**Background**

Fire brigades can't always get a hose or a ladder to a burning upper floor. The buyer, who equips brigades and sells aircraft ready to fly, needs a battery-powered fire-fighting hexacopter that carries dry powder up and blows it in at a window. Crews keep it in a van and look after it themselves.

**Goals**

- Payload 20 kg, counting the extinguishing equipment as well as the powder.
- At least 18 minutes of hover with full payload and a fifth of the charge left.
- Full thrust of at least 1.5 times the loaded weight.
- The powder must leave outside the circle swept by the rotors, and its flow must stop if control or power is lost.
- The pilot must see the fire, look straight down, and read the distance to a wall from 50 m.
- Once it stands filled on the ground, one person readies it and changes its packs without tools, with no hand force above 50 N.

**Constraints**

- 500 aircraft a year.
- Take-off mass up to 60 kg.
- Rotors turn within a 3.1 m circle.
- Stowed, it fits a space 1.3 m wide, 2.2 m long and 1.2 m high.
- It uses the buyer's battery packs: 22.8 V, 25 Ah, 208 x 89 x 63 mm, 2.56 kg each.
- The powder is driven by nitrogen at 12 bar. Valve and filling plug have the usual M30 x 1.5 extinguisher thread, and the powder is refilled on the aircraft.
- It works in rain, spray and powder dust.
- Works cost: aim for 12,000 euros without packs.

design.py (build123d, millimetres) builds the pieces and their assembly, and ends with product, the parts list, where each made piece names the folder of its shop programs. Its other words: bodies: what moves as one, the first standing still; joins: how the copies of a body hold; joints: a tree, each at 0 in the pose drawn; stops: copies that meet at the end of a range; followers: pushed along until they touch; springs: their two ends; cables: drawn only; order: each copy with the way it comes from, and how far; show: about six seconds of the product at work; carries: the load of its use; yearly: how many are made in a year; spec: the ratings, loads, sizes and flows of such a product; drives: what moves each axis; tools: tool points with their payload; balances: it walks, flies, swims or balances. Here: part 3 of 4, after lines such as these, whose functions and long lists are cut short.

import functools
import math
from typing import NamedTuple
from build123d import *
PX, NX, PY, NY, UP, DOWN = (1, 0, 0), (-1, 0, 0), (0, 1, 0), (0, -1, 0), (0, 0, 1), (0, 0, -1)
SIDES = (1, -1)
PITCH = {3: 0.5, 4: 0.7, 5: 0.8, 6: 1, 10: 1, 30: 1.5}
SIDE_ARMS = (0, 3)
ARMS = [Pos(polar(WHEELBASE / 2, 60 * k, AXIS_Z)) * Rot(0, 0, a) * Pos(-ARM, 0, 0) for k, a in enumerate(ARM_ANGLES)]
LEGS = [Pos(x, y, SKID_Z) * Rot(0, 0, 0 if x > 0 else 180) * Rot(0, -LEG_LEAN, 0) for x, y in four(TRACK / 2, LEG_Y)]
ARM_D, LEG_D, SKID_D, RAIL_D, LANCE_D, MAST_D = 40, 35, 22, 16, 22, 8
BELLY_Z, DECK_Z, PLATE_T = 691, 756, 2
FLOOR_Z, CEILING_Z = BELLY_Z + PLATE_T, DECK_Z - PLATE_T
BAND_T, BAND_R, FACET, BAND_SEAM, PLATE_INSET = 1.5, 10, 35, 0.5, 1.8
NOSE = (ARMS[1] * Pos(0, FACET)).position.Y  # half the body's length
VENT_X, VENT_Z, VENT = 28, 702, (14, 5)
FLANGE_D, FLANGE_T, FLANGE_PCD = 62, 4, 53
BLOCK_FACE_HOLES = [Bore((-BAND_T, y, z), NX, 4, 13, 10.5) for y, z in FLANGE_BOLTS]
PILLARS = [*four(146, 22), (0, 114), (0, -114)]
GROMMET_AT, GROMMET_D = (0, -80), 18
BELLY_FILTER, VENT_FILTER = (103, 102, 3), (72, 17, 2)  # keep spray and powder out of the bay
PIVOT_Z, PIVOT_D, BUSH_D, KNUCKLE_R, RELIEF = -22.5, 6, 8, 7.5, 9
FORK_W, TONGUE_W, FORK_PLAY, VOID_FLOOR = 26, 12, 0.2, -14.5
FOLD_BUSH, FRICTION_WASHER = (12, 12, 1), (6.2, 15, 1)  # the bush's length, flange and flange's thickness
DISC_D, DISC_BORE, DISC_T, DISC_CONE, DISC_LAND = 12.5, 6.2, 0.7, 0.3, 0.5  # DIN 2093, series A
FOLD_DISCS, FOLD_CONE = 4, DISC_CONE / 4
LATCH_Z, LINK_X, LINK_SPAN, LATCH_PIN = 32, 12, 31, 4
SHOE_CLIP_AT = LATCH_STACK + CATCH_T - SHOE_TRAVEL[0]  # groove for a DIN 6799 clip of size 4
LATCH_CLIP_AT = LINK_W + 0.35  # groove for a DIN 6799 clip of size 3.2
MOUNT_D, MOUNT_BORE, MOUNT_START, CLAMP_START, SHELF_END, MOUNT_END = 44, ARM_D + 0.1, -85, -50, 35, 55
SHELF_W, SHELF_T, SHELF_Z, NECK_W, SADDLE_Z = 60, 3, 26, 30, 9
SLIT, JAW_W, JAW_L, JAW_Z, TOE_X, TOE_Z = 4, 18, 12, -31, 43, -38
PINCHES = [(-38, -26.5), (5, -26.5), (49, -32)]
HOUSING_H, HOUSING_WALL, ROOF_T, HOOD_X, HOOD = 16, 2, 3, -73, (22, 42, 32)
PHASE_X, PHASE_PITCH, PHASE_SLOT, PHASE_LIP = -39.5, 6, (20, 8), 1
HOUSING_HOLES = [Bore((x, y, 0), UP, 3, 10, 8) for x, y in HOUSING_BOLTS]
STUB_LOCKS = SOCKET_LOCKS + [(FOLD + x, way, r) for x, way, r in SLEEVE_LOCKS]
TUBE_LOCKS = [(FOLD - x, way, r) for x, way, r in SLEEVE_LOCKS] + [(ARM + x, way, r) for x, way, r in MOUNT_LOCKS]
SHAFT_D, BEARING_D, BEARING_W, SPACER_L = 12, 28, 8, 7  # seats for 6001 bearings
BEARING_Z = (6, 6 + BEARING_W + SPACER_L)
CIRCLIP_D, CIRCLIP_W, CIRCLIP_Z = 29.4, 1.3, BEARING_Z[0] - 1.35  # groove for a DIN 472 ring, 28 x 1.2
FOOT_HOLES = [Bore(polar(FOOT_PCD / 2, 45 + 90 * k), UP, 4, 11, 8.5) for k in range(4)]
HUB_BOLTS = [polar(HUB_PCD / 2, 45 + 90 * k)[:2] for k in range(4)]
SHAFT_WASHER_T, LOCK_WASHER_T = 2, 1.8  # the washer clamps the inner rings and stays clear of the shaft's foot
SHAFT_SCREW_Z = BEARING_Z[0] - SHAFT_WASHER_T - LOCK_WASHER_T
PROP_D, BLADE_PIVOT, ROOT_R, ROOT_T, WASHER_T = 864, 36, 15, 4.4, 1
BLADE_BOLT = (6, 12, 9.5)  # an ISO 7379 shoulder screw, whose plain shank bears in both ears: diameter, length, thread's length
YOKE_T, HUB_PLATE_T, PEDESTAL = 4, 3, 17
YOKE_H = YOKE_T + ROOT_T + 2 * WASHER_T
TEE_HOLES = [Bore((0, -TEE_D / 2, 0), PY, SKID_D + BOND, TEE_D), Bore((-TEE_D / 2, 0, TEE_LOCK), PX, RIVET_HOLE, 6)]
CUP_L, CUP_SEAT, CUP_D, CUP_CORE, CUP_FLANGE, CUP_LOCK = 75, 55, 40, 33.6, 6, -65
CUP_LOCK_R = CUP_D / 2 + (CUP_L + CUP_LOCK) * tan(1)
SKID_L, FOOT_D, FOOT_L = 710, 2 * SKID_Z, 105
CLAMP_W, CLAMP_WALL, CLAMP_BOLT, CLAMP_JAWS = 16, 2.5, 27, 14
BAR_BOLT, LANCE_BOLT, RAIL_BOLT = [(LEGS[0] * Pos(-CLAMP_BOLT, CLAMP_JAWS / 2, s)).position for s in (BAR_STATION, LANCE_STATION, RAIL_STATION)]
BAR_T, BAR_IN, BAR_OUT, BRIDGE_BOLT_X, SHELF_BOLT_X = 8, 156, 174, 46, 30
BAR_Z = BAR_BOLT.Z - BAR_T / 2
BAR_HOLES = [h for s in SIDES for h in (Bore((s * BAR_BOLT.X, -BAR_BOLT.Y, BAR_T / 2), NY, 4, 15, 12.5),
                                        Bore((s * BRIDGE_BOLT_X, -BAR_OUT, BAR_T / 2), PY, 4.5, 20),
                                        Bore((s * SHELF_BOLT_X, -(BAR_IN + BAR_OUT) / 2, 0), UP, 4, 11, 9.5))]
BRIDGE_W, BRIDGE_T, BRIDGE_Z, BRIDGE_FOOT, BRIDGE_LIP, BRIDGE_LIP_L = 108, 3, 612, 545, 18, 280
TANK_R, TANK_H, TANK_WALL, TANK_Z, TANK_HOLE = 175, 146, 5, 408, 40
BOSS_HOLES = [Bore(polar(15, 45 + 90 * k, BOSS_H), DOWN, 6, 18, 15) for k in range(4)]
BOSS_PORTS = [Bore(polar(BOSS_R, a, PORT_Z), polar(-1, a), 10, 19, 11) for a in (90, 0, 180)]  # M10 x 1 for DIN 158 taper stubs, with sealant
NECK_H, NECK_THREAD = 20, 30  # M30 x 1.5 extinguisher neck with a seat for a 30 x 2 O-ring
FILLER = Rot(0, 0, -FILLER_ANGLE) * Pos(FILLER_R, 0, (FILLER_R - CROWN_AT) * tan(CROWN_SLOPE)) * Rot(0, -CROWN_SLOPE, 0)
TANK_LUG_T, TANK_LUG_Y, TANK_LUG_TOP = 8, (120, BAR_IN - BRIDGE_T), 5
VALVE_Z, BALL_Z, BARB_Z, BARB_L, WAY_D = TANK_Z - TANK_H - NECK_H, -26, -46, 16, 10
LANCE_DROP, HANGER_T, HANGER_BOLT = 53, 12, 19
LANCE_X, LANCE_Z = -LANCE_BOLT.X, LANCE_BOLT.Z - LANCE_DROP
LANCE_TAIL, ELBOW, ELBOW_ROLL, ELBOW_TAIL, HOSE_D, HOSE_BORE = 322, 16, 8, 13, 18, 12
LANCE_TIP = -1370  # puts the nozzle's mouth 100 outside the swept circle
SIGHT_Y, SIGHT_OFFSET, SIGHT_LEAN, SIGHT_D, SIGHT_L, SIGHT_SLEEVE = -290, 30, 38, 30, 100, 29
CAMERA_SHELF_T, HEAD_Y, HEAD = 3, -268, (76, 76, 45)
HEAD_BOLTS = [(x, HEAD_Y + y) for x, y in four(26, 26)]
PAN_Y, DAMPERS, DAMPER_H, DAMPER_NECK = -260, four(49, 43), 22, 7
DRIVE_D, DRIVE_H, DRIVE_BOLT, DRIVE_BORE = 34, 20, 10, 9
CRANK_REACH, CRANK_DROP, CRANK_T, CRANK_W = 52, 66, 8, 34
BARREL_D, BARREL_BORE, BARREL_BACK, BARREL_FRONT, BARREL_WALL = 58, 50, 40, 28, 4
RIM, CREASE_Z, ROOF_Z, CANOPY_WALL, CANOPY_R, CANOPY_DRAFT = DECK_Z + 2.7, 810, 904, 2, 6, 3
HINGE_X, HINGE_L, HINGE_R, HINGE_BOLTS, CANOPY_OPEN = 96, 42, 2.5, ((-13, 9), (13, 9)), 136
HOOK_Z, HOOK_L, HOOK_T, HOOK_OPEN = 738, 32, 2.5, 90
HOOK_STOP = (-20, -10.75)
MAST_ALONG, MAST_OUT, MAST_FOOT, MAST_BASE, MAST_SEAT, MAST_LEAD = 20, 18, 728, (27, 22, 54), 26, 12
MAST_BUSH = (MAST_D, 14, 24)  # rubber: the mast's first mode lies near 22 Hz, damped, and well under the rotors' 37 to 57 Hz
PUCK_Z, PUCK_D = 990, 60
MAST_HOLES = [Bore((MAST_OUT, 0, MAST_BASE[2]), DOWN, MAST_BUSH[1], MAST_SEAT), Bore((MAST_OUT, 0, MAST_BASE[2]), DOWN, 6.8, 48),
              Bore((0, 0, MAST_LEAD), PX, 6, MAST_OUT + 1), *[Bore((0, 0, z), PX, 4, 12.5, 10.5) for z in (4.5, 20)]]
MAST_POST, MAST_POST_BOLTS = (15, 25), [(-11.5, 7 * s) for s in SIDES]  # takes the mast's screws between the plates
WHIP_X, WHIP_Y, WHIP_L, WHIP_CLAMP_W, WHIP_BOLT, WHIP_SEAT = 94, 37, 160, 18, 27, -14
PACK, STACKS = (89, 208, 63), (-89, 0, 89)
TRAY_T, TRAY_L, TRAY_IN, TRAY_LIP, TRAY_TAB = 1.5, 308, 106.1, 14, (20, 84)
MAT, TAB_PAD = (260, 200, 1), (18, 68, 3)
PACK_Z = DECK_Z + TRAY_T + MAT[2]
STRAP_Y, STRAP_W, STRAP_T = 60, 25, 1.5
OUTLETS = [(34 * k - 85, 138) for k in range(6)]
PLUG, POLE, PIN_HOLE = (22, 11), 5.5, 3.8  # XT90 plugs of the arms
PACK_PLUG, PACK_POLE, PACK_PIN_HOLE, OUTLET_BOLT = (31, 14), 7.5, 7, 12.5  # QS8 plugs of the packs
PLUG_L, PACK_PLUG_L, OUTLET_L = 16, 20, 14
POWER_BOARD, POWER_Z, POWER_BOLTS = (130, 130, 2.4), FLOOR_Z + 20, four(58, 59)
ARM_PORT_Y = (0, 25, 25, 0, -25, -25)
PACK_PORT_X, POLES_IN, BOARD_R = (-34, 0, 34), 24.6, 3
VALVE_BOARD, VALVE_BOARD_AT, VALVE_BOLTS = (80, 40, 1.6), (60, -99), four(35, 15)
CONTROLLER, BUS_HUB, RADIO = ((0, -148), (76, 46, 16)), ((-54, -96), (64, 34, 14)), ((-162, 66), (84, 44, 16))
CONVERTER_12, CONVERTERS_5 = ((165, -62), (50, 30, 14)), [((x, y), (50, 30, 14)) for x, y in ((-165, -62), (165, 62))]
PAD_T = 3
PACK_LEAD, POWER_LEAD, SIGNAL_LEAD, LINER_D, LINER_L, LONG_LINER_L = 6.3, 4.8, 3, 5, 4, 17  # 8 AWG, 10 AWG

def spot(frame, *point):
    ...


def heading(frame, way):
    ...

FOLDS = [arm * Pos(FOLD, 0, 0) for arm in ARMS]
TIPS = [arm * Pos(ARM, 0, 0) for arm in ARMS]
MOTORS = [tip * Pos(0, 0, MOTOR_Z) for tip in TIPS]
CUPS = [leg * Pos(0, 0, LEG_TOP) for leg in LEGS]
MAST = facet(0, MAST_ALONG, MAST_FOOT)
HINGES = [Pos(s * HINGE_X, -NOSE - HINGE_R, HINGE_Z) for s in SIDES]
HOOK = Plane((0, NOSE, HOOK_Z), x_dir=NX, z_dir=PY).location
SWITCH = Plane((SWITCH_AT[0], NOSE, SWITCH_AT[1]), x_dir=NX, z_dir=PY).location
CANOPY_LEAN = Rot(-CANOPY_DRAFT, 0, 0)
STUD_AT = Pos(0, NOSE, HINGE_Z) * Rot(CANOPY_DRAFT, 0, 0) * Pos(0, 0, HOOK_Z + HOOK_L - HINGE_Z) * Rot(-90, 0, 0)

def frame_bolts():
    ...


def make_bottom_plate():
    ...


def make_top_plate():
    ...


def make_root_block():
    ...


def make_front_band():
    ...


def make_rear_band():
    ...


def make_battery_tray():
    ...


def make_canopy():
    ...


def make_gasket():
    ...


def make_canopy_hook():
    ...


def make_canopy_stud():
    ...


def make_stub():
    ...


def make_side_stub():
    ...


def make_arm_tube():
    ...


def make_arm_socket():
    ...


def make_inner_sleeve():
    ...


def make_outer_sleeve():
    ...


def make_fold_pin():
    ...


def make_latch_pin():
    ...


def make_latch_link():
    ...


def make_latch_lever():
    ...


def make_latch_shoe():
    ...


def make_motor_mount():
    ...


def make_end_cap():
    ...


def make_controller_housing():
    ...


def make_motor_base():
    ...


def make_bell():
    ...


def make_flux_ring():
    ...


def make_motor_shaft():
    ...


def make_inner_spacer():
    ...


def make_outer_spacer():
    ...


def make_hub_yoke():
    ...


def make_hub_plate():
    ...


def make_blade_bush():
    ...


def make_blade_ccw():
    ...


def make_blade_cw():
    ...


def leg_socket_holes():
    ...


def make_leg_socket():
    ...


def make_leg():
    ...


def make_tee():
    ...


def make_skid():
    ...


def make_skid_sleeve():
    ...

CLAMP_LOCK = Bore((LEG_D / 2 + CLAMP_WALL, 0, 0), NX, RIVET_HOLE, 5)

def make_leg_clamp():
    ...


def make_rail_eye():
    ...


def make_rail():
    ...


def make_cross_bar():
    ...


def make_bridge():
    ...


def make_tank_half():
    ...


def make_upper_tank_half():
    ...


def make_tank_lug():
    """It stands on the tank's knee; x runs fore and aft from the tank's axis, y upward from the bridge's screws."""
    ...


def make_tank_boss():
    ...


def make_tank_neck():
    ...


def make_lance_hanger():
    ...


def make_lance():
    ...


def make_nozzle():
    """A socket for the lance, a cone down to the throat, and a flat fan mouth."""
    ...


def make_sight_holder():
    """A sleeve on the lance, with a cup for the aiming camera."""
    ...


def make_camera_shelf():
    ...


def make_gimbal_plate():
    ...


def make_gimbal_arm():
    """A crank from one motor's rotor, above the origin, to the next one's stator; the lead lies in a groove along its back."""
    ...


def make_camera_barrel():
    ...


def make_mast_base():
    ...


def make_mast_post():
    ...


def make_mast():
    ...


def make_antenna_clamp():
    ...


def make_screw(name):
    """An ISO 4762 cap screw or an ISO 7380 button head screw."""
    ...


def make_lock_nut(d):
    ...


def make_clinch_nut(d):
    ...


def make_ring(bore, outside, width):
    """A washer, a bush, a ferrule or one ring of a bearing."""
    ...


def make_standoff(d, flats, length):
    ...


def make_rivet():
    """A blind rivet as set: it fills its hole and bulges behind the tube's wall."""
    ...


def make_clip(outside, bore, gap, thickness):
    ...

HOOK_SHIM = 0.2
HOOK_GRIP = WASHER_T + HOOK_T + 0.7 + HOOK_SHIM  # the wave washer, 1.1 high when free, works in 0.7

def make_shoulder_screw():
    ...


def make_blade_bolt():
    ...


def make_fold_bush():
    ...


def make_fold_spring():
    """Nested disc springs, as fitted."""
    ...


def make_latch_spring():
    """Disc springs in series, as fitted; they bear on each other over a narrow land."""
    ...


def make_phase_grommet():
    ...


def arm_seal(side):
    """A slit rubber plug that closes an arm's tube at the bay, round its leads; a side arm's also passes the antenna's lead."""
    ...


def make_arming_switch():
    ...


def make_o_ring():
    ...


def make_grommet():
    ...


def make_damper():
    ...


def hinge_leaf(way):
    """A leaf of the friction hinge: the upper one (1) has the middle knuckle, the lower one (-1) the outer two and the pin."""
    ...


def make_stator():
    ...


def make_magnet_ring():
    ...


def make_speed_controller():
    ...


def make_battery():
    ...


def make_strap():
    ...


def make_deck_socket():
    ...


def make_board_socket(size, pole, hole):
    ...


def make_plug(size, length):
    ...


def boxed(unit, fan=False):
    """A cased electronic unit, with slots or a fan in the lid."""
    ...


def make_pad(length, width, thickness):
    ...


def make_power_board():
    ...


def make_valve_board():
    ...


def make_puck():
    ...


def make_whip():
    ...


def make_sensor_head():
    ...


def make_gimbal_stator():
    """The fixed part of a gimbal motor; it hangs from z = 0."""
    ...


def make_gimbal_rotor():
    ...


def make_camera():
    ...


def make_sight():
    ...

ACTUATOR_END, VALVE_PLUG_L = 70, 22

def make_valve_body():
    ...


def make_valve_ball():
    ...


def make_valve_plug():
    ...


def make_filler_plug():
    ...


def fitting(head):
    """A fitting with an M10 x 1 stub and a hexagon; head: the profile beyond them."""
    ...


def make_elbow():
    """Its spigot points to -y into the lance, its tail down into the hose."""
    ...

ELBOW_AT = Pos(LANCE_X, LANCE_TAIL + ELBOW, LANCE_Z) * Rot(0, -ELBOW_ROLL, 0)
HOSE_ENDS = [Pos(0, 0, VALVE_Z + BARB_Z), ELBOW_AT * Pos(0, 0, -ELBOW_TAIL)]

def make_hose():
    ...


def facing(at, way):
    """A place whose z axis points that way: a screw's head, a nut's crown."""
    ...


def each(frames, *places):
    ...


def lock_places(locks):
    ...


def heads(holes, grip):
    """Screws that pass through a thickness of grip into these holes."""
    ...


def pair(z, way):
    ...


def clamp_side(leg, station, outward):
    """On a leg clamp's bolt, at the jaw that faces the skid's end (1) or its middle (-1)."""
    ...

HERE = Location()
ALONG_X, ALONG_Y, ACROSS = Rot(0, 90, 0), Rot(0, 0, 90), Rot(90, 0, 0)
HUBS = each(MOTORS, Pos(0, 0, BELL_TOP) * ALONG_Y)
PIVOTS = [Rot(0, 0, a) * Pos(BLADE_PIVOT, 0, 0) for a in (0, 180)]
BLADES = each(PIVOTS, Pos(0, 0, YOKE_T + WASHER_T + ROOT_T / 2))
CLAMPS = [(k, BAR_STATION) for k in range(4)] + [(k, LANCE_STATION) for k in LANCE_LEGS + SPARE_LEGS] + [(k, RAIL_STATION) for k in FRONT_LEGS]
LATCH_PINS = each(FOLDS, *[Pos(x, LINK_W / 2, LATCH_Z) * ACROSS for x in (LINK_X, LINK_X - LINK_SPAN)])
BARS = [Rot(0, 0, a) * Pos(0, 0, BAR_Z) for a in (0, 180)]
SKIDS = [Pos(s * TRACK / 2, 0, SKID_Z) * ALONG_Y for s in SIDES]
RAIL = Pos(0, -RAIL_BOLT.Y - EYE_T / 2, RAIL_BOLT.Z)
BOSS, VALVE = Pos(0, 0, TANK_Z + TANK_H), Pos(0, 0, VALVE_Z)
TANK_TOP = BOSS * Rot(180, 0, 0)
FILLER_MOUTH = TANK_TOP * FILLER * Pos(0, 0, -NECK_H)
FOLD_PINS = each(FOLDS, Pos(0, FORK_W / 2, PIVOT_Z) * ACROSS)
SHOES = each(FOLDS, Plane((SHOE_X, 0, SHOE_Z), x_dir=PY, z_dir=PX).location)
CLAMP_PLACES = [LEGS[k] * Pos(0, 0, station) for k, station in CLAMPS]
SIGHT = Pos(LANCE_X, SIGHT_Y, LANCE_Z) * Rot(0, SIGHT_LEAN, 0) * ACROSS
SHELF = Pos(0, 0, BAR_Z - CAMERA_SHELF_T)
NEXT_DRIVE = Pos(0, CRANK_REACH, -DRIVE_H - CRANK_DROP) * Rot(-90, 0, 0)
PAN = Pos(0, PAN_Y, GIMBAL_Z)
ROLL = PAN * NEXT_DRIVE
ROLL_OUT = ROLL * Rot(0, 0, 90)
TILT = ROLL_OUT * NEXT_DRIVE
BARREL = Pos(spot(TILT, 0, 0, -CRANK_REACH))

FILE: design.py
WHIPS = [ARMS[k] * Pos(WHIP_X, 0, 0) for k in SIDE_ARMS]
PORT_LEVEL = POWER_Z + POWER_BOARD[2] + PLUG[1] / 2
PORTS = [Plane((s * POWER_BOARD[0] / 2, y, PORT_LEVEL), x_dir=(0, s, 0), z_dir=(s, 0, 0)).location for s, y in zip((1, 1, -1, -1, -1, 1), ARM_PORT_Y)]
INLET_LEVEL = POWER_Z + POWER_BOARD[2] + PACK_PLUG[1] / 2
INLETS = [Plane((x, POWER_BOARD[1] / 2, INLET_LEVEL), x_dir=NX, z_dir=PY).location for x in PACK_PORT_X]
DECK_SOCKETS = [Pos(x, y, DECK_Z) for x, y in OUTLETS]
POSTS = [Pos(*p) for p in POWER_BOLTS] + each([Pos(VALVE_BOARD_AT)], *[Pos(*p) for p in VALVE_BOLTS])

PLACES = {
    "Bottom plate": [Pos(0, 0, BELLY_Z)],
    "Top plate": [Pos(0, 0, CEILING_Z)],
    "Root block": ARMS,
    "Arm seal": [arm for k, arm in enumerate(ARMS) if k not in SIDE_ARMS],
    "Side arm seal": [ARMS[k] for k in SIDE_ARMS],
    "Pillar": [Pos(x, y, FLOOR_Z) for x, y in PILLARS],
    "Belly screw": [facing((x, y, BELLY_Z), DOWN) for x, y in frame_bolts()],
    "Deck screw": [Pos(x, y, DECK_Z) for x, y in frame_bolts() if (x, y) not in PILLARS[:4]],
    "Battery tray": [Pos(0, 0, DECK_Z)],
    "Tray screw": [Pos(x, y, DECK_Z + TRAY_T) for x, y in PILLARS[:4]],
    "Battery mat": [Pos(0, 0, DECK_Z + TRAY_T)],
    "Tab pad": [Pos(x, s * TRAY_IN, DECK_Z + TRAY_TAB[1] - TAB_PAD[1] / 2 - 2) * Rot(90 * s, 0, 0) for x in STACKS for s in SIDES],
    "Battery": [Pos(x, 0, PACK_Z + layer * PACK[2]) for x in STACKS for layer in (0, 1)],
    "Strap": [Pos(0, s * STRAP_Y, 0) for s in SIDES],
    "Deck socket": DECK_SOCKETS,
    "Socket screw": each(DECK_SOCKETS, *[Pos(0, s * OUTLET_BOLT, 3) for s in SIDES]),
    "Socket nut": each(DECK_SOCKETS, *[Pos(0, s * OUTLET_BOLT, -PLATE_T) * Rot(180, 0, 0) for s in SIDES]),
    "Battery plug": each(DECK_SOCKETS, Pos(0, 0, 3)),
    "Power board": [Pos(0, 0, POWER_Z)],
    "Valve board": [Pos(*VALVE_BOARD_AT, POWER_Z)],
    "Board post": each(POSTS, Pos(0, 0, FLOOR_Z)),
    "Post screw": each(POSTS, facing((0, 0, BELLY_Z), DOWN)),
    "Board screw": each(POSTS[:4], Pos(0, 0, POWER_Z + POWER_BOARD[2])) + each(POSTS[4:], Pos(0, 0, POWER_Z + VALVE_BOARD[2])),
    "Board socket": PORTS,
    "Lead plug": PORTS,
    "Inlet socket": INLETS,
    "Inlet plug": INLETS,
    "Damping pad": [Pos(*CONTROLLER[0], FLOOR_Z)],
    "Flight controller": [Pos(*CONTROLLER[0], FLOOR_Z + PAD_T)],
    "Bus hub": [Pos(*BUS_HUB[0], FLOOR_Z)],
    "Radio": [Pos(*RADIO[0], FLOOR_Z)],
    "Payload converter": [Pos(*CONVERTER_12[0], FLOOR_Z)],
    "Avionics converter": [Pos(*at, FLOOR_Z) for at, _ in CONVERTERS_5],
    "Belly filter": [Pos(0, 0, FLOOR_Z)],
    "Vent filter": [Pos(0, BAND_T - NOSE, VENT_Z) * Rot(-90, 0, 0)],
    "Grommet": [Pos(*GROMMET_AT, BELLY_Z)],
    "Gasket": [Pos(0, 0, DECK_Z)],
    "Hinge base": HINGES,
    "Hinge leaf": each(HINGES, CANOPY_LEAN),
    "Hinge screw": each(HINGES, *[facing((x, 1, -z), NY) for x, z in HINGE_BOLTS]),
    "Hinge nut": each(HINGES, *[facing((x, HINGE_R + BAND_T, -z), PY) for x, z in HINGE_BOLTS]),
    "Leaf screw": each(HINGES, *[CANOPY_LEAN * facing((x, 1, z), NY) for x, z in HINGE_BOLTS]),
    "Leaf nut": each(HINGES, *[CANOPY_LEAN * facing((x, HINGE_R + CANOPY_WALL, z), PY) for x, z in HINGE_BOLTS]),
    "Canopy stud": [STUD_AT],
    "Stud screw": [STUD_AT * facing((0, 0, -CANOPY_WALL), DOWN)],
    "Canopy hook": [HOOK * Pos(0, 0, WASHER_T)],
    "Hook washer": [HOOK],
    "Hook spring": [HOOK * Pos(0, 0, WASHER_T + HOOK_T)],
    "Hook shim": [HOOK * Pos(0, 0, HOOK_GRIP - HOOK_SHIM)],
    "Hook pivot": [HOOK],
    "Hook nut": [HOOK * facing((0, 0, -BAND_T), DOWN)],
    "Stop screw": [HOOK * Pos(HOOK_STOP)],
    "Stop nut": [HOOK * facing((*HOOK_STOP, -BAND_T), DOWN)],
    "Arming switch": [SWITCH],
    "Arm socket": ARMS,
    "Flange screw": each(ARMS, *heads(BLOCK_FACE_HOLES, BAND_T + FLANGE_T)),
    "Stub": [arm for k, arm in enumerate(ARMS) if k not in SIDE_ARMS],
    "Side stub": [ARMS[k] for k in SIDE_ARMS],
    "Stub rivet": each(ARMS, *lock_places(STUB_LOCKS)),
    "Inner sleeve": FOLDS,
    "Outer sleeve": each(FOLDS, Rot(0, 0, 180)),
    "Fold pin": FOLD_PINS,
    "Fold spring": each(FOLD_PINS, Pos(0, 0, FORK_W)),
    "Fold nut": each(FOLD_PINS, Pos(0, 0, FORK_W + FOLD_DISCS * DISC_T + FOLD_CONE)),
    "Friction washer": each(FOLD_PINS, Pos(0, 0, (FORK_W + TONGUE_W) / 2)),
    "Fold bush": each(FOLDS, Pos(0, TONGUE_W / 2, PIVOT_Z) * ACROSS),
    "Latch link": each(FOLDS, Pos(LINK_X, 0, LATCH_Z)),
    "Latch lever": each(FOLDS, Pos(LINK_X - LINK_SPAN, 0, LATCH_Z) * ACROSS),
    "Latch pin": LATCH_PINS,
    "Latch clip": each(LATCH_PINS, Pos(0, 0, LATCH_CLIP_AT) * Rot(0, 0, -90)),
    "Latch shoe": SHOES,
    "Latch spring": SHOES,
    "Shoe clip": each(SHOES, Pos(0, 0, SHOE_CLIP_AT) * Rot(0, 0, -90)),
    "Arm tube": ARMS,
    "Tube rivet": each(ARMS, *lock_places(TUBE_LOCKS)),
    "Motor mount": TIPS,
    "Mount screw": each(TIPS, *[facing((x, -JAW_W / 2, z), NY) for x, z in PINCHES]),
    "End cap": each(TIPS, Pos(MOUNT_END, 0, 0) * ALONG_X),
    "Speed controller": each(TIPS, Pos(0, 0, SHELF_Z)),
    "Controller housing": each(TIPS, Pos(0, 0, SHELF_Z)),
    "Housing screw": each(each(TIPS, Pos(0, 0, SHELF_Z)), *heads(HOUSING_HOLES, SHELF_T)),
    "Phase grommet": each(MOTORS, Pos(PHASE_X, 0, 0)),
    "Motor screw": each(MOTORS, *heads(FOOT_HOLES, ROOF_T)),
    **{name: MOTORS for name in ("Motor base", "Stator", "Magnet ring", "Flux ring", "Bell", "Motor shaft")},
    **{name: each(MOTORS, *[Pos(0, 0, z) for z in BEARING_Z]) for name in ("Bearing outer", "Bearing inner")},
    "Bearing circlip": each(MOTORS, Pos(0, 0, CIRCLIP_Z + 0.05)),
    "Outer spacer": each(MOTORS, Pos(0, 0, BEARING_Z[0] + BEARING_W)),
    "Inner spacer": each(MOTORS, *[Pos(0, 0, z + BEARING_W) for z in BEARING_Z]),
    "Shaft washer": each(MOTORS, Pos(0, 0, BEARING_Z[0] - SHAFT_WASHER_T)),
    "Lock washer": each(MOTORS, Pos(0, 0, SHAFT_SCREW_Z)),
    "Shaft screw": each(MOTORS, facing((0, 0, SHAFT_SCREW_Z), DOWN)),
    "Hub yoke": HUBS,
    "Hub plate": each(HUBS, Pos(0, 0, YOKE_H)),
    "Hub screw": each(HUBS, *[Pos(x, y, YOKE_H + HUB_PLATE_T) for x, y in HUB_BOLTS]),
    "Blade CCW": each(HUBS[0::2], *BLADES),
    "Blade CW": each(HUBS[1::2], *BLADES),
    "Blade washer": each(HUBS, *each(PIVOTS, Pos(0, 0, YOKE_T), Pos(0, 0, YOKE_H - WASHER_T))),
    "Blade bush": each(HUBS, *each(PIVOTS, Pos(0, 0, YOKE_T + WASHER_T + 0.2))),
    "Blade bolt": each(HUBS, *each(PIVOTS, Pos(0, 0, YOKE_H + HUB_PLATE_T))),
    "Blade nut": each(HUBS, *each(PIVOTS, Rot(180, 0, 0))),
    "Leg socket": CUPS,
    "Leg socket screw": each(CUPS, *heads(leg_socket_holes()[:3], PLATE_T)),
    "Leg": LEGS,
    "Leg rivet": each(CUPS, *[facing((s * (CUP_LOCK_R + 0.05), 0, CUP_LOCK), (s, 0, 0)) for s in SIDES]),
    "Tee": LEGS,
    "Tee rivet": each(LEGS, *heads(TEE_HOLES[1:], 0)),
    "Skid": SKIDS,
    "Skid sleeve": each(SKIDS, *[Pos(s * (SKID_L - FOOT_L) / 2, 0, 0) for s in SIDES]),
    "Leg clamp": CLAMP_PLACES,
    "Clamp rivet": each(CLAMP_PLACES, *heads([CLAMP_LOCK], 0)),
    "Clamp bolt": [clamp_side(*clamp, -1) for clamp in CLAMPS[:6]],
    "Clamp screw": [clamp_side(*clamp, -1) for clamp in CLAMPS[6:]],
    "Clamp nut": [clamp_side(*clamp, 1) for clamp in CLAMPS[6:8]],
    "Rail": [RAIL],
    "Rail eye": [RAIL * Pos(s * RAIL_BOLT.X, 0, 0) * Rot(0, -90 * s, 0) for s in (-1, 1)],
    "Cross bar": BARS,
    "Bridge screw": each(BARS, *heads(BAR_HOLES[1::3], 0)),
    "Tank lug": each(BARS, *[Plane((s * BRIDGE_BOLT_X + TANK_LUG_T / 2, 0, BAR_T / 2), x_dir=NY, z_dir=NX).location for s in SIDES]),
    "Tank half": [Pos(0, 0, TANK_Z - TANK_H)],
    "Upper tank half": [TANK_TOP],
    "Tank boss": [BOSS],
    "Tank screw": each([BOSS], *heads(BOSS_HOLES, BRIDGE_T)),
    **{name: [BOSS * place] for name, place in zip(("Gauge", "Relief valve", "Charging valve"), heads(BOSS_PORTS, 0))},
    "Tank neck": [Pos(0, 0, TANK_Z - TANK_H), TANK_TOP * FILLER],
    "Neck seal": each([VALVE, FILLER_MOUTH], Pos(0, 0, 0.75)),
    "Filler plug": [FILLER_MOUTH],
    "Valve body": [VALVE],
    "Valve ball": [VALVE],
    "Valve plug": [VALVE * facing((0, ACTUATOR_END, BALL_Z), PY)],
    "Hose clip": each(HOSE_ENDS, Pos(0, 0, -12)),
    "Lance hanger": [Pos(LANCE_X, s * (LANCE_BOLT.Y + HANGER_T / 2), LANCE_Z) * ACROSS * Rot(0, 0, 90) * Rot(180, 0, 0) for s in SIDES],
    "Hanger screw": [facing((LANCE_X + CLAMP_JAWS / 2, s * (LANCE_BOLT.Y + HANGER_T / 2), LANCE_Z - HANGER_BOLT), PX) for s in SIDES],
    "Lance": [Pos(LANCE_X, 0, LANCE_Z) * ALONG_Y],
    "Elbow": [ELBOW_AT],
    "Nozzle": [Pos(LANCE_X, LANCE_TIP, LANCE_Z) * ACROSS],
    "Sight holder": [SIGHT],
    "Aiming camera": [SIGHT * Pos(0, SIGHT_OFFSET, 4)],
    "Sight screw": each([SIGHT * Pos(0, SIGHT_OFFSET, 0)], *pair(0, DOWN)),
    "Camera shelf": [SHELF],
    "Shelf screw": each(BARS[:1], *heads(BAR_HOLES[2::3], CAMERA_SHELF_T)),
    "Sensor head": [Pos(0, 0, BAR_Z)],
    "Head screw": [SHELF * facing((x, y, 0), DOWN) for x, y in HEAD_BOLTS],
    "Damper": [PAN * Pos(x, y, CAMERA_SHELF_T + DAMPER_H / 2) for x, y in DAMPERS],
    "Gimbal plate": [PAN],
    "Gimbal stator": [PAN, ROLL, TILT],
    "Gimbal rotor": [PAN, ROLL_OUT, TILT],
    "Gimbal arm": each([PAN, ROLL_OUT], Pos(0, 0, -DRIVE_H)),
    "Pan screw": each([PAN], *pair(CAMERA_SHELF_T, UP)),
    "Crank screw": each([PAN, ROLL_OUT], *pair(-DRIVE_H - CRANK_T, DOWN), *each([NEXT_DRIVE], *pair(CRANK_T, UP))),
    "Camera barrel": [BARREL],
    "Barrel screw": each([TILT], *pair(-DRIVE_H - BARREL_WALL, DOWN)) + each([BARREL * ACROSS], *pair(-BARREL_BACK, DOWN)),
    "Camera": [BARREL * Pos(0, BARREL_BACK - BARREL_WALL, 0) * ACROSS],
    "Mast base": [MAST],
    "Mast post": [MAST],
    "Mast screw": each([MAST], *heads(MAST_HOLES[3:], BAND_T + MAST_POST[0])),
    "Mast bush": [MAST * Pos(MAST_OUT, 0, MAST_BASE[2] - MAST_BUSH[2])],
    "Mast": [MAST * Pos(MAST_OUT, 0, 0)],
    "Satellite antenna": [MAST * Pos(MAST_OUT, 0, PUCK_Z - MAST_FOOT)],
    "Antenna clamp": each(WHIPS, ALONG_X),
    "Antenna screw": each(WHIPS, facing((0, -CLAMP_JAWS / 2, WHIP_BOLT), NY)),
    "Long sleeve": [MAST * facing((0, 0, MAST_LEAD), NX), *each(WHIPS, facing((0, ARM_D / 2 - 3, 0), PY))],
    "Cable sleeve": [Pos(0, PAN_Y, BAR_Z - LINER_L), PAN],
    "Rod antenna": each(WHIPS, Pos(0, WHIP_Y, WHIP_SEAT)),
    **{name: [HERE] for name in ("Front band", "Rear band", "Canopy", "Bridge", "Hose")},
}

SCREWS = {
    "Belly screw": "ISO7380 M4x8", "Deck screw": "ISO7380 M4x8", "Tray screw": "ISO7380 M4x10", "Socket screw": "ISO4762 M3x10",
    "Post screw": "ISO7380 M3x8", "Board screw": "ISO7380 M3x8", "Hinge screw": "ISO7380 M3x6", "Leaf screw": "ISO7380 M3x8",
    "Stud screw": "ISO7380 M3x6", "Flange screw": "ISO4762 M4x14",
    "Mount screw": "ISO4762 M4x16", "Housing screw": "ISO4762 M3x10", "Motor screw": "ISO7380 M4x10", "Shaft screw": "ISO7380 M5x12",
    "Hub screw": "ISO7380 M4x20", "Leg socket screw": "ISO4762 M5x8",
    "Clamp bolt": "ISO4762 M4x25", "Clamp screw": "ISO4762 M4x20", "Bridge screw": "ISO4762 M4x30",
    "Tank screw": "ISO4762 M6x12", "Hanger screw": "ISO4762 M4x14", "Sight screw": "ISO7380 M3x8", "Shelf screw": "ISO7380 M4x10",
    "Head screw": "ISO7380 M3x8", "Pan screw": "ISO7380 M3x8", "Crank screw": "ISO7380 M3x12", "Barrel screw": "ISO7380 M3x8",
    "Mast screw": "ISO7380 M4x25", "Antenna screw": "ISO4762 M4x14", "Stop screw": "ISO4762 M3x5",
}


def copies(name, piece=None):
    """All copies of a piece, each in its place; a screw is found by its name."""
    piece = make_screw(SCREWS[name]) if piece is None else piece
    return [place * piece for place in PLACES[name]]

if __name__ == "__main__":
    assembly = Compound(children=[
        *copies("Bottom plate", make_bottom_plate()),  # Bottom plate
        *copies("Top plate", make_top_plate()),  # Top plate
        *copies("Root block", make_root_block()),  # Root block
        *copies("Arm seal", arm_seal(False)),  # Arm seal
        *copies("Side arm seal", arm_seal(True)),  # Side arm seal
        *copies("Pillar", make_standoff(4, 8, CEILING_Z - FLOOR_Z)),  # Pillar
        *copies("Belly screw"),  # Belly screw
        *copies("Deck screw"),  # Deck screw
        *copies("Battery tray", make_battery_tray()),  # Battery tray
        *copies("Tray screw"),  # Tray screw
        *copies("Battery mat", make_pad(*MAT)),  # Battery mat
        *copies("Tab pad", make_pad(*TAB_PAD)),  # Tab pad
        *copies("Battery", make_battery()),  # Battery
        *copies("Strap", make_strap()),  # Strap
        *copies("Deck socket", make_deck_socket()),  # Deck socket
        *copies("Socket screw"),  # Socket screw
        *copies("Socket nut", make_lock_nut(3)),  # Socket nut
        *copies("Battery plug", make_plug(PACK_PLUG, PACK_PLUG_L)),  # Battery plug
        *copies("Power board", make_power_board()),  # Power board
        *copies("Valve board", make_valve_board()),  # Valve board
        *copies("Board post", make_standoff(3, 5.5, POWER_Z - FLOOR_Z)),  # Board post
        *copies("Post screw"),  # Post screw
        *copies("Board screw"),  # Board screw
        *copies("Board socket", make_board_socket(PLUG, POLE, PIN_HOLE)),  # Board socket
        *copies("Lead plug", make_plug(PLUG, PLUG_L)),  # Lead plug
        *copies("Inlet socket", make_board_socket(PACK_PLUG, PACK_POLE, PACK_PIN_HOLE)),  # Inlet socket
        *copies("Inlet plug", make_plug(PACK_PLUG, PACK_PLUG_L)),  # Inlet plug
        *copies("Damping pad", make_pad(*CONTROLLER[1][:2], PAD_T)),  # Damping pad
        *copies("Flight controller", boxed(CONTROLLER)),  # Flight controller
        *copies("Bus hub", boxed(BUS_HUB)),  # Bus hub
        *copies("Radio", boxed(RADIO, fan=True)),  # Radio
        *copies("Payload converter", boxed(CONVERTER_12)),  # Payload converter
        *copies("Avionics converter", boxed(CONVERTERS_5[0])),  # Avionics converter
        *copies("Belly filter", make_pad(*BELLY_FILTER)),  # Belly filter
        *copies("Vent filter", make_pad(*VENT_FILTER)),  # Vent filter
        *copies("Grommet", make_grommet()),  # Grommet
        *copies("Gasket", make_gasket()),  # Gasket
        *copies("Hinge base", hinge_leaf(-1)),  # Hinge base
        *copies("Hinge leaf", hinge_leaf(1)),  # Hinge leaf
        *copies("Hinge screw"),  # Hinge screw
        *copies("Hinge nut", make_clinch_nut(3)),  # Hinge nut
        *copies("Leaf screw"),  # Leaf screw
        *copies("Leaf nut", make_lock_nut(3)),  # Leaf nut
        *copies("Canopy stud", make_canopy_stud()),  # Canopy stud
        *copies("Stud screw"),  # Stud screw
        *copies("Canopy hook", make_canopy_hook()),  # Canopy hook
        *copies("Hook washer", make_ring(5.3, 10, WASHER_T)),  # Hook washer
        *copies("Hook spring", make_ring(5.3, 10, 0.5)),  # Hook spring
        *copies("Hook shim", make_ring(5.1, 10, HOOK_SHIM)),  # Hook shim
        *copies("Hook pivot", make_shoulder_screw()),  # Hook pivot
        *copies("Hook nut", make_clinch_nut(4)),  # Hook nut
        *copies("Stop screw"),  # Stop screw
        *copies("Stop nut", make_clinch_nut(3)),  # Stop nut
        *copies("Arming switch", make_arming_switch()),  # Arming switch
        *copies("Arm socket", make_arm_socket()),  # Arm socket
        *copies("Flange screw"),  # Flange screw
        *copies("Stub", make_stub()),  # Stub
        *copies("Side stub", make_side_stub()),  # Side stub
        *copies("Stub rivet", make_rivet()),  # Stub rivet
        *copies("Inner sleeve", make_inner_sleeve()),  # Inner sleeve
        *copies("Outer sleeve", make_outer_sleeve()),  # Outer sleeve
        *copies("Fold pin", make_fold_pin()),  # Fold pin
        *copies("Fold spring", make_fold_spring()),  # Fold spring
        *copies("Fold nut", make_lock_nut(5)),  # Fold nut
        *copies("Friction washer", make_ring(*FRICTION_WASHER)),  # Friction washer
        *copies("Fold bush", make_fold_bush()),  # Fold bush
        *copies("Latch link", make_latch_link()),  # Latch link
        *copies("Latch lever", make_latch_lever()),  # Latch lever
        *copies("Latch pin", make_latch_pin()),  # Latch pin
        *copies("Latch clip", make_clip(7, 3.2, 2.7, 0.6)),  # Latch clip
        *copies("Latch shoe", make_latch_shoe()),  # Latch shoe
        *copies("Latch spring", make_latch_spring()),  # Latch spring
        *copies("Shoe clip", make_clip(9, 4, 3.3, 0.7)),  # Shoe clip
        *copies("Arm tube", make_arm_tube()),  # Arm tube
        *copies("Tube rivet", make_rivet()),  # Tube rivet
        *copies("Motor mount", make_motor_mount()),  # Motor mount
        *copies("Mount screw"),  # Mount screw
        *copies("End cap", make_end_cap()),  # End cap
        *copies("Speed controller", make_speed_controller()),  # Speed controller
        *copies("Controller housing", make_controller_housing()),  # Controller housing
        *copies("Housing screw"),  # Housing screw
        *copies("Phase grommet", make_phase_grommet()),  # Phase grommet
        *copies("Motor screw"),  # Motor screw
        *copies("Motor base", make_motor_base()),  # Motor base
        *copies("Stator", make_stator()),  # Stator
        *copies("Magnet ring", make_magnet_ring()),  # Magnet ring
        *copies("Flux ring", make_flux_ring()),  # Flux ring
        *copies("Bell", make_bell()),  # Bell
        *copies("Motor shaft", make_motor_shaft()),  # Motor shaft
        *copies("Bearing outer", make_ring(17.7, BEARING_D, BEARING_W)),  # Bearing outer
        *copies("Bearing inner", make_ring(SHAFT_D, 17.1, BEARING_W)),  # Bearing inner
        *copies("Bearing circlip", make_clip(CIRCLIP_D, 24, 7, 1.2)),  # Bearing circlip
        *copies("Outer spacer", make_outer_spacer()),  # Outer spacer
        *copies("Inner spacer", make_inner_spacer()),  # Inner spacer
        *copies("Shaft washer", make_ring(5.3, 15, SHAFT_WASHER_T)),  # Shaft washer
        *copies("Lock washer", make_ring(5.4, 9, LOCK_WASHER_T)),  # Lock washer
        *copies("Shaft screw"),  # Shaft screw
        *copies("Hub yoke", make_hub_yoke()),  # Hub yoke
        *copies("Hub plate", make_hub_plate()),  # Hub plate
        *copies("Hub screw"),  # Hub screw
        *copies("Blade CCW", make_blade_ccw()),  # Blade CCW
        *copies("Blade CW", make_blade_cw()),  # Blade CW
        *copies("Blade washer", make_ring(6.4, 20, WASHER_T)),  # Blade washer
        *copies("Blade bush", make_blade_bush()),  # Blade bush
        *copies("Blade bolt", make_blade_bolt()),  # Blade bolt
        *copies("Blade nut", make_lock_nut(5)),  # Blade nut
        *copies("Leg socket", make_leg_socket()),  # Leg socket
        *copies("Leg socket screw"),  # Leg socket screw
        *copies("Leg", make_leg()),  # Leg
        *copies("Leg rivet", make_rivet()),  # Leg rivet
        *copies("Tee", make_tee()),  # Tee
        *copies("Tee rivet", make_rivet()),  # Tee rivet
        *copies("Skid", make_skid()),  # Skid
        *copies("Skid sleeve", make_skid_sleeve()),  # Skid sleeve
        *copies("Leg clamp", make_leg_clamp()),  # Leg clamp
        *copies("Clamp rivet", make_rivet()),  # Clamp rivet
        *copies("Clamp bolt"),  # Clamp bolt
        *copies("Clamp screw"),  # Clamp screw
        *copies("Clamp nut", make_lock_nut(4)),  # Clamp nut
        *copies("Rail", make_rail()),  # Rail
        *copies("Rail eye", make_rail_eye()),  # Rail eye
        *copies("Cross bar", make_cross_bar()),  # Cross bar
        *copies("Bridge screw"),  # Bridge screw
        *copies("Tank lug", make_tank_lug()),  # Tank lug
        *copies("Tank half", make_tank_half()),  # Tank half
        *copies("Upper tank half", make_upper_tank_half()),  # Upper tank half
        *copies("Tank boss", make_tank_boss()),  # Tank boss
        *copies("Tank screw"),  # Tank screw
        *copies("Gauge", fitting([(5, 10), (18, 10, 2), (18, 26, 1), (16, 26), (16, 25), (0, 25)])),  # Gauge
        *copies("Relief valve", fitting([(6.5, 6), (6.5, 22, 1), (0, 22)])),  # Relief valve
        *copies("Charging valve", fitting([(4, 6), (4, 20, 1), (0, 20)])),  # Charging valve
        *copies("Tank neck", make_tank_neck()),  # Tank neck
        *copies("Neck seal", make_o_ring()),  # Neck seal
        *copies("Filler plug", make_filler_plug()),  # Filler plug
        *copies("Valve body", make_valve_body()),  # Valve body
        *copies("Valve ball", make_valve_ball()),  # Valve ball
        *copies("Valve plug", make_valve_plug()),  # Valve plug
        *copies("Hose clip", make_ring(HOSE_D - 0.4, HOSE_D + 1.2, 7)),  # Hose clip
        *copies("Lance hanger", make_lance_hanger()),  # Lance hanger
        *copies("Hanger screw"),  # Hanger screw
        *copies("Lance", make_lance()),  # Lance
        *copies("Elbow", make_elbow()),  # Elbow
        *copies("Nozzle", make_nozzle()),  # Nozzle
        *copies("Sight holder", make_sight_holder()),  # Sight holder
        *copies("Aiming camera", make_sight()),  # Aiming camera
        *copies("Sight screw"),  # Sight screw
        *copies("Camera shelf", make_camera_shelf()),  # Camera shelf
        *copies("Shelf screw"),  # Shelf screw
        *copies("Sensor head", make_sensor_head()),  # Sensor head
        *copies("Head screw"),  # Head screw
        *copies("Damper", make_damper()),  # Damper
        *copies("Gimbal plate", make_gimbal_plate()),  # Gimbal plate
        *copies("Gimbal stator", make_gimbal_stator()),  # Gimbal stator
        *copies("Gimbal rotor", make_gimbal_rotor()),  # Gimbal rotor
        *copies("Gimbal arm", make_gimbal_arm()),  # Gimbal arm
        *copies("Pan screw"),  # Pan screw
        *copies("Crank screw"),  # Crank screw
        *copies("Camera barrel", make_camera_barrel()),  # Camera barrel
        *copies("Barrel screw"),  # Barrel screw
        *copies("Camera", make_camera()),  # Camera
        *copies("Mast base", make_mast_base()),  # Mast base
        *copies("Mast post", make_mast_post()),  # Mast post
        *copies("Mast screw"),  # Mast screw
        *copies("Mast bush", make_ring(*MAST_BUSH)),  # Mast bush
        *copies("Mast", make_mast()),  # Mast
        *copies("Satellite antenna", make_puck()),  # Satellite antenna
        *copies("Antenna clamp", make_antenna_clamp()),  # Antenna clamp
        *copies("Antenna screw"),  # Antenna screw
        *copies("Long sleeve", make_ring(SIGNAL_LEAD + 0.2, LINER_D + 0.3, LONG_LINER_L)),  # Long sleeve
        *copies("Cable sleeve", make_ring(SIGNAL_LEAD + 0.2, LINER_D + 0.3, LINER_L)),  # Cable sleeve
        *copies("Rod antenna", make_whip()),  # Rod antenna
        *copies("Front band", make_front_band()),  # Front band
        *copies("Rear band", make_rear_band()),  # Rear band
        *copies("Canopy", make_canopy()),  # Canopy
        *copies("Bridge", make_bridge()),  # Bridge
        *copies("Hose", make_hose()),  # Hose
    ])


# ---- The product
def every(*names):
    return [f"{name}-{n + 1}" for name in names for n in range(len(PLACES[name]))]


def on_arm(k, *names):
    """The copies of these pieces that belong to arm k."""
    return [c for name in names for n, c in enumerate(every(name)) if n * 6 // len(PLACES[name]) == k]


def stub_of(k):
    return f"Side stub-{k // 3 + 1}" if k in SIDE_ARMS else f"Stub-{k - k // 3}"


def seal_of(k):
    return f"Side arm seal-{k // 3 + 1}" if k in SIDE_ARMS else f"Arm seal-{k - k // 3}"


def blades_of(k):
    return [f"Blade {'CW' if k % 2 else 'CCW'}-{k // 2 * 2 + n}" for n in (1, 2)]


def place_of(copy):
    name, _, number = copy.rpartition("-")
    return PLACES[name][int(number) - 1]


def thread(d, start, end, male=False):
    return {"male": male, "d": d, "pitch": PITCH[d], "from": start, "to": end}


AL, AL_HARD, AL_SHEET = "aluminium 6061-T6", "aluminium 7075-T6", "aluminium 5052-H32"
STAINLESS = "stainless steel 304"
BLACK, GREY, CARBON, RED, BRIGHT = "#232325 anodised", "#3c3c3e anodised", "#505052 anodised", "#f0141e paint", "aluminium"
MADE = {
    (AL_HARD, CARBON): ["Bottom plate", "Top plate", "Stub", "Side stub", "Arm tube", "Leg", "Skid", "Rail", "Lance", "Mast"],
    (AL_HARD, BLACK): ["Hub yoke", "Hub plate", "Camera shelf", "Gimbal plate"],
    (AL, BLACK): ["Root block", "Motor base", "Cross bar", "Lance hanger", "Antenna clamp", "Mast base", "Mast post"],
    (AL_HARD, GREY): ["Arm socket"],
    (AL, GREY): ["Inner sleeve", "Outer sleeve", "Bell", "Tee", "Leg clamp", "Rail eye"],
    (AL, BRIGHT): ["Motor mount", "End cap", "Inner spacer", "Outer spacer"],
    (AL_HARD, BRIGHT): ["Blade bush"],
    (AL, RED): ["Tank boss", "Tank neck"],
    (AL_HARD, "#d81820 anodised"): ["Latch lever"],
    (AL_SHEET, GREY): ["Front band", "Rear band"],
    (AL_SHEET, BLACK): ["Battery tray", "Bridge"],
    ("aluminium 5083-O", RED): ["Tank half", "Upper tank half", "Tank lug"],
    ("aluminium A380", BRIGHT): ["Controller housing"],
    ("aluminium A380", "#3c3c3e paint"): ["Leg socket"],
    (STAINLESS, "stainless steel"): ["Canopy hook"],
    ("stainless steel 303", "stainless steel"): ["Canopy stud", "Motor shaft"],
    ("alloy steel 42CrMo4", "nickel"): ["Fold pin", "Latch pin"],
    (STAINLESS, "blackened steel"): ["Latch link"],
    ("mild steel S235", "#3c3c3e paint"): ["Flux ring"],
    ("ABS", RED): ["Canopy"],
    ("phosphor bronze", "bronze"): ["Latch shoe"],
    ("PA12", "#232325 plastic"): ["Nozzle", "Gimbal arm", "Camera barrel"],
    ("PA6-GF30", "#232325 plastic"): ["Sight holder"],
    ("foam", "#404042 plastic"): ["Skid sleeve"],
    ("foam", "black rubber"): ["Gasket"],
    ("FR4", "green plastic"): ["Power board", "Valve board"],
}
STANDARD = {
    **SCREWS, "Hinge nut": "CLINCH M3", "Hook nut": "CLINCH M4", "Stop nut": "CLINCH M3",
    "Leaf nut": "ISO10511 M3", "Clamp nut": "ISO10511 M4", "Fold nut": "ISO7040 M5",
    "Blade nut": "ISO7040 M5", "Hook washer": "NYLON M5", "Hook spring": "DIN137 M5", "Shoe clip": "DIN6799 4",
    "Latch clip": "DIN6799 3.2", "Socket nut": "ISO10511 M3", "Bearing outer": "BEARING 6001", "Bearing inner": "BEARING 6001", "Neck seal": "ORING 30x2",
}


def unit(name, material, finish, grams, *threads):
    return {"bought": name, "material": material, "finish": finish, "grams": grams, **({"threads": list(threads)} if threads else {})}


def two_threads(start, end):
    return [thread(3, (s * DRIVE_BOLT, 0, start), (s * DRIVE_BOLT, 0, end)) for s in SIDES]


MOTOR_KIT = "frameless outrunner motor 92 x 16, 36N42P, 110 rpm/V, 50 V, 50 A rated, 80 A peak"
GIMBAL_MOTOR = "gimbal servo motor 34 x 20 with encoder, driver and slip ring, 12 V 6 W"
BALL_VALVE = "ball valve DN10 PN25 with union hose tail and geared spring-return actuator, 12 V 12 W"
FRICTION_HINGE = "friction torque hinge 42 x 27, 0.8 N m"
DISC_SPRINGS = "disc springs DIN 2093 A 12.5 x 6.2 x 0.7"
PORT_THREAD = thread(10, (0, 0, 0), (0, 0, -8), True)
UNITS = {
    "Pillar": unit("hexagon standoff M4 x 61, tapped both ends", AL, RED, 8, thread(4, (0, 0, 0), (0, 0, CEILING_Z - FLOOR_Z))),
    "Board post": unit("hexagon standoff M3 x 20, tapped through", "brass C360", "brass", 3, thread(3, (0, 0, 0), (0, 0, POWER_Z - FLOOR_Z))),
    "Battery": unit("lithium polymer battery 6S 22.8 V 25 Ah 10C, hard case, with fuse, protection and thermistor", "ABS", "#2b3038 plastic", 2560),
    "Strap": {**unit("webbing strap 25 mm with cam buckle", "fabric", "black fabric", 45), "flexible": True},
    "Deck socket": unit("QS8 panel socket, 110 A continuous, 300 A peak", "PA6", "black plastic", 24),
    "Battery plug": unit("QS8-S anti-spark plug, 110 A continuous, 300 A peak", "PA6", "black plastic", 22),
    "Inlet socket": unit("QS8 board socket, 110 A continuous, 300 A peak", "PA6", "black plastic", 24),
    "Inlet plug": unit("QS8 cable plug, 110 A continuous, 300 A peak", "PA6", "black plastic", 22),
    "Board socket": unit("XT90PW-M board socket, 30 A continuous, 90 A peak", "PA6", "yellow plastic", 10),
    "Lead plug": unit("XT90-F cable plug, 45 A continuous, 90 A peak", "PA6", "yellow plastic", 9),
    "Damping pad": unit("self-adhesive damping foam pad 3 mm", "foam", "black rubber", 3),
    "Flight controller": unit("flight controller with triple IMU, compass, barometer and two supply inputs, 5 V 3 W", AL, GREY, 95),
    "Bus hub": unit("CAN bus hub, 12 ports, 5 V 0.5 W", "ABS", "black plastic", 35),
    "Radio": unit("control and video radio 2.4 and 5.8 GHz with fan and two supply sockets, 12 V 8 W", AL, BLACK, 110),
    "Payload converter": unit("potted DC-DC converter 60 V to 12 V 5 A", AL, BLACK, 55),
    "Avionics converter": unit("potted DC-DC converter 60 V to 5 V 3 A and 12 V 1.5 A, with voltage monitor and a diode in the 12 V output", AL, BLACK, 45),
    "Belly filter": unit("water-repellent filter mat 103 x 102 x 3, with adhesive rim", "foam", "black rubber", 4),
    "Vent filter": unit("water-repellent filter mat 72 x 17 x 2, with adhesive rim", "foam", "black rubber", 0.5),
    "Phase grommet": unit("rubber grommet for an 8 x 20 slot, three leads of 4.8", "rubber EPDM", "black rubber", 0.6),
    "Arm seal": unit("slit rubber plug for a 37 mm bore, two leads of 4.8 and one of 3", "rubber EPDM", "black rubber", 7.5),
    "Side arm seal": unit("slit rubber plug for a 37 mm bore, two leads of 4.8, one of 3 and one of 1.4", "rubber EPDM", "black rubber", 7.5),
    "Arming switch": unit("sealed snap-in rocker switch for a 20 mm hole", "PA6", "black plastic", 12),
    "Mast bush": unit("rubber bush 8 x 14 x 24, 55 Shore A", "rubber EPDM", "black rubber", 3),
    "Grommet": unit("rubber grommet for an 18 mm hole", "rubber EPDM", "black rubber", 2),
    "Cable sleeve": unit("rubber sleeve grommet 3 x 5, cut 4 long", "rubber EPDM", "black rubber", 0.1),
    "Hinge base": unit(FRICTION_HINGE, STAINLESS, "chrome", 10),
    "Hinge leaf": unit(FRICTION_HINGE, STAINLESS, "chrome", 7),
    "Hook pivot": unit("shoulder screw 5 x 5, M4", STAINLESS, "stainless steel", 3, thread(4, (0, 0, -0.6), (0, 0, -5), True)),
    "Fold bush": unit("bronze-backed PTFE flanged bush 6 x 8 x 12, flange 12 x 1", "phosphor bronze", "bronze", 3),
    "Friction washer": unit("friction washer 6.2 x 15 x 1, woven phenolic", "bakelite", "black plastic", 0.2),
    "Fold spring": unit(f"{DISC_SPRINGS}, four nested", "spring steel", "blackened steel", 2),
    "Latch spring": unit(f"{DISC_SPRINGS}, four in series", "spring steel", "blackened steel", 2),
    **{f"Blade {hand}": unit(f"blade of a 34 x 11.2 inch folding propeller, {hand}, carbon/epoxy, in balanced pairs", "carbon fibre", "#78787a plastic", 80)
       for hand in ("CCW", "CW")},
    "Blade bolt": unit("shoulder screw ISO 7379, 6 x 12, M5, 12.9", "alloy steel 42CrMo4", "zinc steel", 6.5,
                       thread(5, (0, 0, -BLADE_BOLT[1]), (0, 0, -sum(BLADE_BOLT[1:])), True)),
    "Hook shim": unit("shim washer DIN 988, 5 x 10 x 0.2", STAINLESS, "stainless steel", 0.1),
    "Blade washer": unit("nylon washer 6.4 x 20 x 1", "PA6", "black plastic", 0.3),
    "Bearing circlip": {**unit("circlip DIN 472, 28 x 1.2", "spring steel", "blackened steel", 1.8), "flexible": True},
    **{f"{where} rivet": {**unit("blind rivet ISO 15983, 4 x 8", STAINLESS, "stainless steel", 1), "set": True} for where in ("Stub", "Tube", "Leg", "Tee", "Clamp")},
    "Battery mat": unit("self-adhesive rubber mat 260 x 200 x 1", "rubber EPDM", "black rubber", 60),
    "Tab pad": unit("self-adhesive foam pad 18 x 68 x 3", "foam", "black rubber", 0.6),
    "Long sleeve": unit("rubber sleeve grommet 3 x 5, cut 17 long", "rubber EPDM", "black rubber", 0.3),
    "Shaft washer": unit("thick washer DIN 7349, 5.3 x 15 x 2, 200 HV", "steel C45", "zinc steel", 2.4),
    "Lock washer": unit("wedge lock washer pair DIN 25201, M5, 5.4 x 9 x 1.8", "steel C45", "zinc steel", 0.5),
    "Speed controller": unit("potted sensorless speed controller with CAN input and current telemetry, 60 V 80 A", AL, BLACK, 95),
    "Stator": unit(MOTOR_KIT, "copper", "copper", 440),
    "Magnet ring": unit(MOTOR_KIT, "mild steel S235", "nickel", 80),
    "Gauge": unit("pressure gauge 36 mm, 0 to 25 bar, M10 x 1 taper", STAINLESS, "chrome", 35, PORT_THREAD),
    "Relief valve": unit("relief valve 16.5 bar, M10 x 1 taper", STAINLESS, "stainless steel", 25, PORT_THREAD),
    "Charging valve": unit("nitrogen charging valve, M10 x 1 taper", STAINLESS, "stainless steel", 15, PORT_THREAD),
    "Valve body": unit(BALL_VALVE, AL, BLACK, 380, thread(NECK_THREAD, (0, 0, 0), (0, 0, 14), True)),
    "Valve ball": unit(BALL_VALVE, STAINLESS, "chrome", 35),
    "Valve plug": unit("sealed push-pull plug, 2 poles, IP67", "PA6", "black plastic", 6),
    "Filler plug": unit("screw plug M30 x 1.5 with vent groove", AL, RED, 45, thread(NECK_THREAD, (0, 0, 0), (0, 0, 14), True)),
    "Hose": {**unit("extinguisher hose 12 x 18, 25 bar", "rubber EPDM", "#e00a28 plastic", 130), "tube": HOSE_D},
    "Hose clip": unit("hose crimp ferrule 18 mm", STAINLESS, "stainless steel", 3),
    "Elbow": unit("hose elbow fitting, spigot for a 20 bore, 12 tail", AL, GREY, 35),
    "Aiming camera": unit("bullet camera 30 x 100, 12 V 2 W", AL, GREY, 90, *two_threads(0, 6)),
    "Sensor head": unit("laser rangefinder sensor 100 m 10 kHz with pilot's camera, 12 V 5 W", AL, GREY, 260,
                        *[thread(3, (x, y, 0), (x, y, 7)) for x, y in HEAD_BOLTS]),
    "Damper": unit("gimbal damper ball 22 mm", "silicone", "black rubber", 4),
    "Gimbal stator": unit(GIMBAL_MOTOR, AL, GREY, 32, *two_threads(0, -6)),
    "Gimbal rotor": unit(GIMBAL_MOTOR, AL, CARBON, 20, *two_threads(-DRIVE_H, 5 - DRIVE_H)),
    "Camera": unit("4K zoom camera module, 12 V 4 W", AL, GREY, 170, *two_threads(0, 6)),
    "Satellite antenna": unit("GNSS receiver puck with compass, 5 V 0.5 W", "ABS", "#38383a plastic", 50),
    "Rod antenna": unit("dual-band rod antenna 160 mm", "TPE", "#2a2a2c plastic", 18, thread(6, (0, 0, 0), (0, 0, 6), True)),
}
pieces = {name: {"folder": name.lower().replace(" ", "_"), "material": material, "finish": finish} for (material, finish), names in MADE.items() for name in names}
pieces |= {name: {"bought": size} for name, size in STANDARD.items()} | UNITS
for name in ("Mount screw", "Housing screw", "Hinge screw", "Leaf screw"):
    pieces[name]["finish"] = "stainless steel"

bodies = {
    "frame": ["Bottom plate-1"],
    "canopy": every("Canopy", "Hinge leaf", "Leaf screw", "Leaf nut", "Canopy stud", "Stud screw"),
    "hook": every("Canopy hook"),
    "ball": every("Valve ball"),
    "pan arm": ["Gimbal rotor-1", "Gimbal arm-1", "Gimbal stator-2", *every("Crank screw")[:4]],
    "roll arm": ["Gimbal rotor-2", "Gimbal arm-2", "Gimbal stator-3", *every("Crank screw")[4:]],
    "camera": ["Gimbal rotor-3", *every("Camera barrel", "Camera", "Barrel screw")],
}


def hinge(name, on, moves, frame, axis, **more):
    return {"name": name, "type": "hinge", "on": on, "moves": moves, "at": spot(frame, 0, 0, 0), "axis": heading(frame, axis), **more}


def blades_folded(*arms):
    return {f"blade {n}{side}": s * (90 if n % 2 else -90) for n in arms for side, s in zip("ab", SIDES)}


PARKED = {"rotor 5": 12}  # its folded blades pass beside the lance

joints = [
    hinge("hook", "frame", "hook", HOOK, UP, range=[0, HOOK_OPEN], holds_by=["Hook spring-1", "Canopy hook-1"]),
    hinge("canopy", "frame", "canopy", HINGES[0], PX, range=[0, CANOPY_OPEN], after={"hook": HOOK_OPEN}, holds_by=["Hinge base-1", "Hinge leaf-1"]),
    hinge("valve", "frame", "ball", VALVE * Pos(0, 0, BALL_Z), PY, range=[0, 90]),
    hinge("camera pan", "frame", "pan arm", PAN, UP, range=[-120, 120]),
    hinge("camera roll", "pan arm", "roll arm", ROLL, UP, range=[-30, 30]),
    hinge("camera tilt", "roll arm", "camera", TILT, UP, range=[-90, 30]),
]
stops = [{"joint": "canopy", "at": CANOPY_OPEN, "between": ["Canopy-1", stub_of(5)]}]  # opened, it lies on the two front arms
followers, springs = [], []
drives = [{"joint": "valve", "by": ["Valve body-1", "Valve ball-1"], "rated": 3, "peak": 4, "speed": 90}]
drives += [{"joint": f"camera {axis}", "by": [f"Gimbal stator-{n}", f"Gimbal rotor-{n}"], "rated": 0.12, "peak": 0.2, "speed": 90}
           for n, axis in enumerate(("pan", "roll", "tilt"), 1)]

# Tubes are bonded with structural epoxy, the tank is TIG welded, the boxed units stand on foam tape
# and the speed controllers on thermal tape. Their housings are bedded in silicone sealant. Screws in tapped holes take threadlocker.
joins = [
    *[[c, "Bottom plate-1", "glue"] for c in every("Damping pad", "Bus hub", "Radio", "Payload converter", "Avionics converter", "Belly filter")],
    ["Vent filter-1", "Front band-1", "glue"],
    ["Arming switch-1", "Rear band-1", "snap"],
    *[[seal_of(k), f"Root block-{k + 1}", "press"] for k in range(6)],
    ["Flight controller-1", "Damping pad-1", "glue"], ["Grommet-1", "Bottom plate-1", "snap"], ["Gasket-1", "Top plate-1", "glue"],
    *[[c, "Battery tray-1", "glue"] for c in every("Battery mat", "Tab pad")],
    *[[c, f"Leg-{n // 2 + 1}", "stake"] for n, c in enumerate(every("Leg rivet"))], *[[a, b, "stake"] for a, b in zip(every("Tee rivet"), every("Leg"))],
    *[[c, f"Leg-{k + 1}", "stake"] for c, (k, _) in zip(every("Clamp rivet"), CLAMPS)],
    *[[c, "Power board-1", "solder"] for c in every("Board socket", "Inlet socket")],
    # The plugs hold by their sprung contacts and pull out by hand, and the straps are buckled
    *[[a, b, "press"] for a, b in zip(every("Lead plug", "Inlet plug", "Battery plug", "Valve plug"), every("Board socket", "Inlet socket", "Deck socket", "Valve body"))],
    *[[strap, pack, "tie"] for strap in every("Strap") for pack in every("Battery")[1::4] + ["Battery tray-1"]],
    *[[c, "Front band-1", "press"] for c in every("Hinge nut")], *[[c, "Rear band-1", "press"] for c in every("Hook nut", "Stop nut")],
    *[[f"Leg-{n}", f"{fitting_name}-{n}", "glue"] for n in range(1, 5) for fitting_name in ("Leg socket", "Tee")],
    *[[f"Tee-{n}", f"Skid-{skid}", "glue"] for n, skid in enumerate((1, 2, 2, 1), 1)],
    *[[c, f"Skid-{n // 2 + 1}", "glue"] for n, c in enumerate(every("Skid sleeve"))],
    *[[c, f"Leg-{k + 1}", "clamp"] for c, (k, _) in zip(every("Leg clamp"), CLAMPS)],
    *[[c, "Rail-1", "glue"] for c in every("Rail eye")],
    ["Tank neck-1", "Tank half-1", "weld"], *[[c, "Upper tank half-1", "weld"] for c in ["Tank neck-2", *every("Tank half", "Tank boss", "Tank lug")]],
    *[[c, "Lance-1", "clamp"] for c in every("Lance hanger")],
    *[[c, "Lance-1", "glue"] for c in every("Elbow", "Nozzle", "Sight holder")],
    *[["Hose-1", c, "crimp"] for c in every("Valve body", "Elbow", "Hose clip")],
    *[[c, plate, "snap"] for c in every("Damper") for plate in every("Camera shelf", "Gimbal plate")],
    *[[a, b, "press"] for a, b in zip(every("Long sleeve", "Cable sleeve"), every("Mast post", "Side stub", "Camera shelf", "Gimbal plate"))],
    ["Mast bush-1", "Mast base-1", "glue"], ["Mast-1", "Mast bush-1", "glue"], ["Satellite antenna-1", "Mast-1", "glue"],
    *[[a, b, "clamp"] for a, b in zip(every("Antenna clamp"), every("Side stub"))],
]
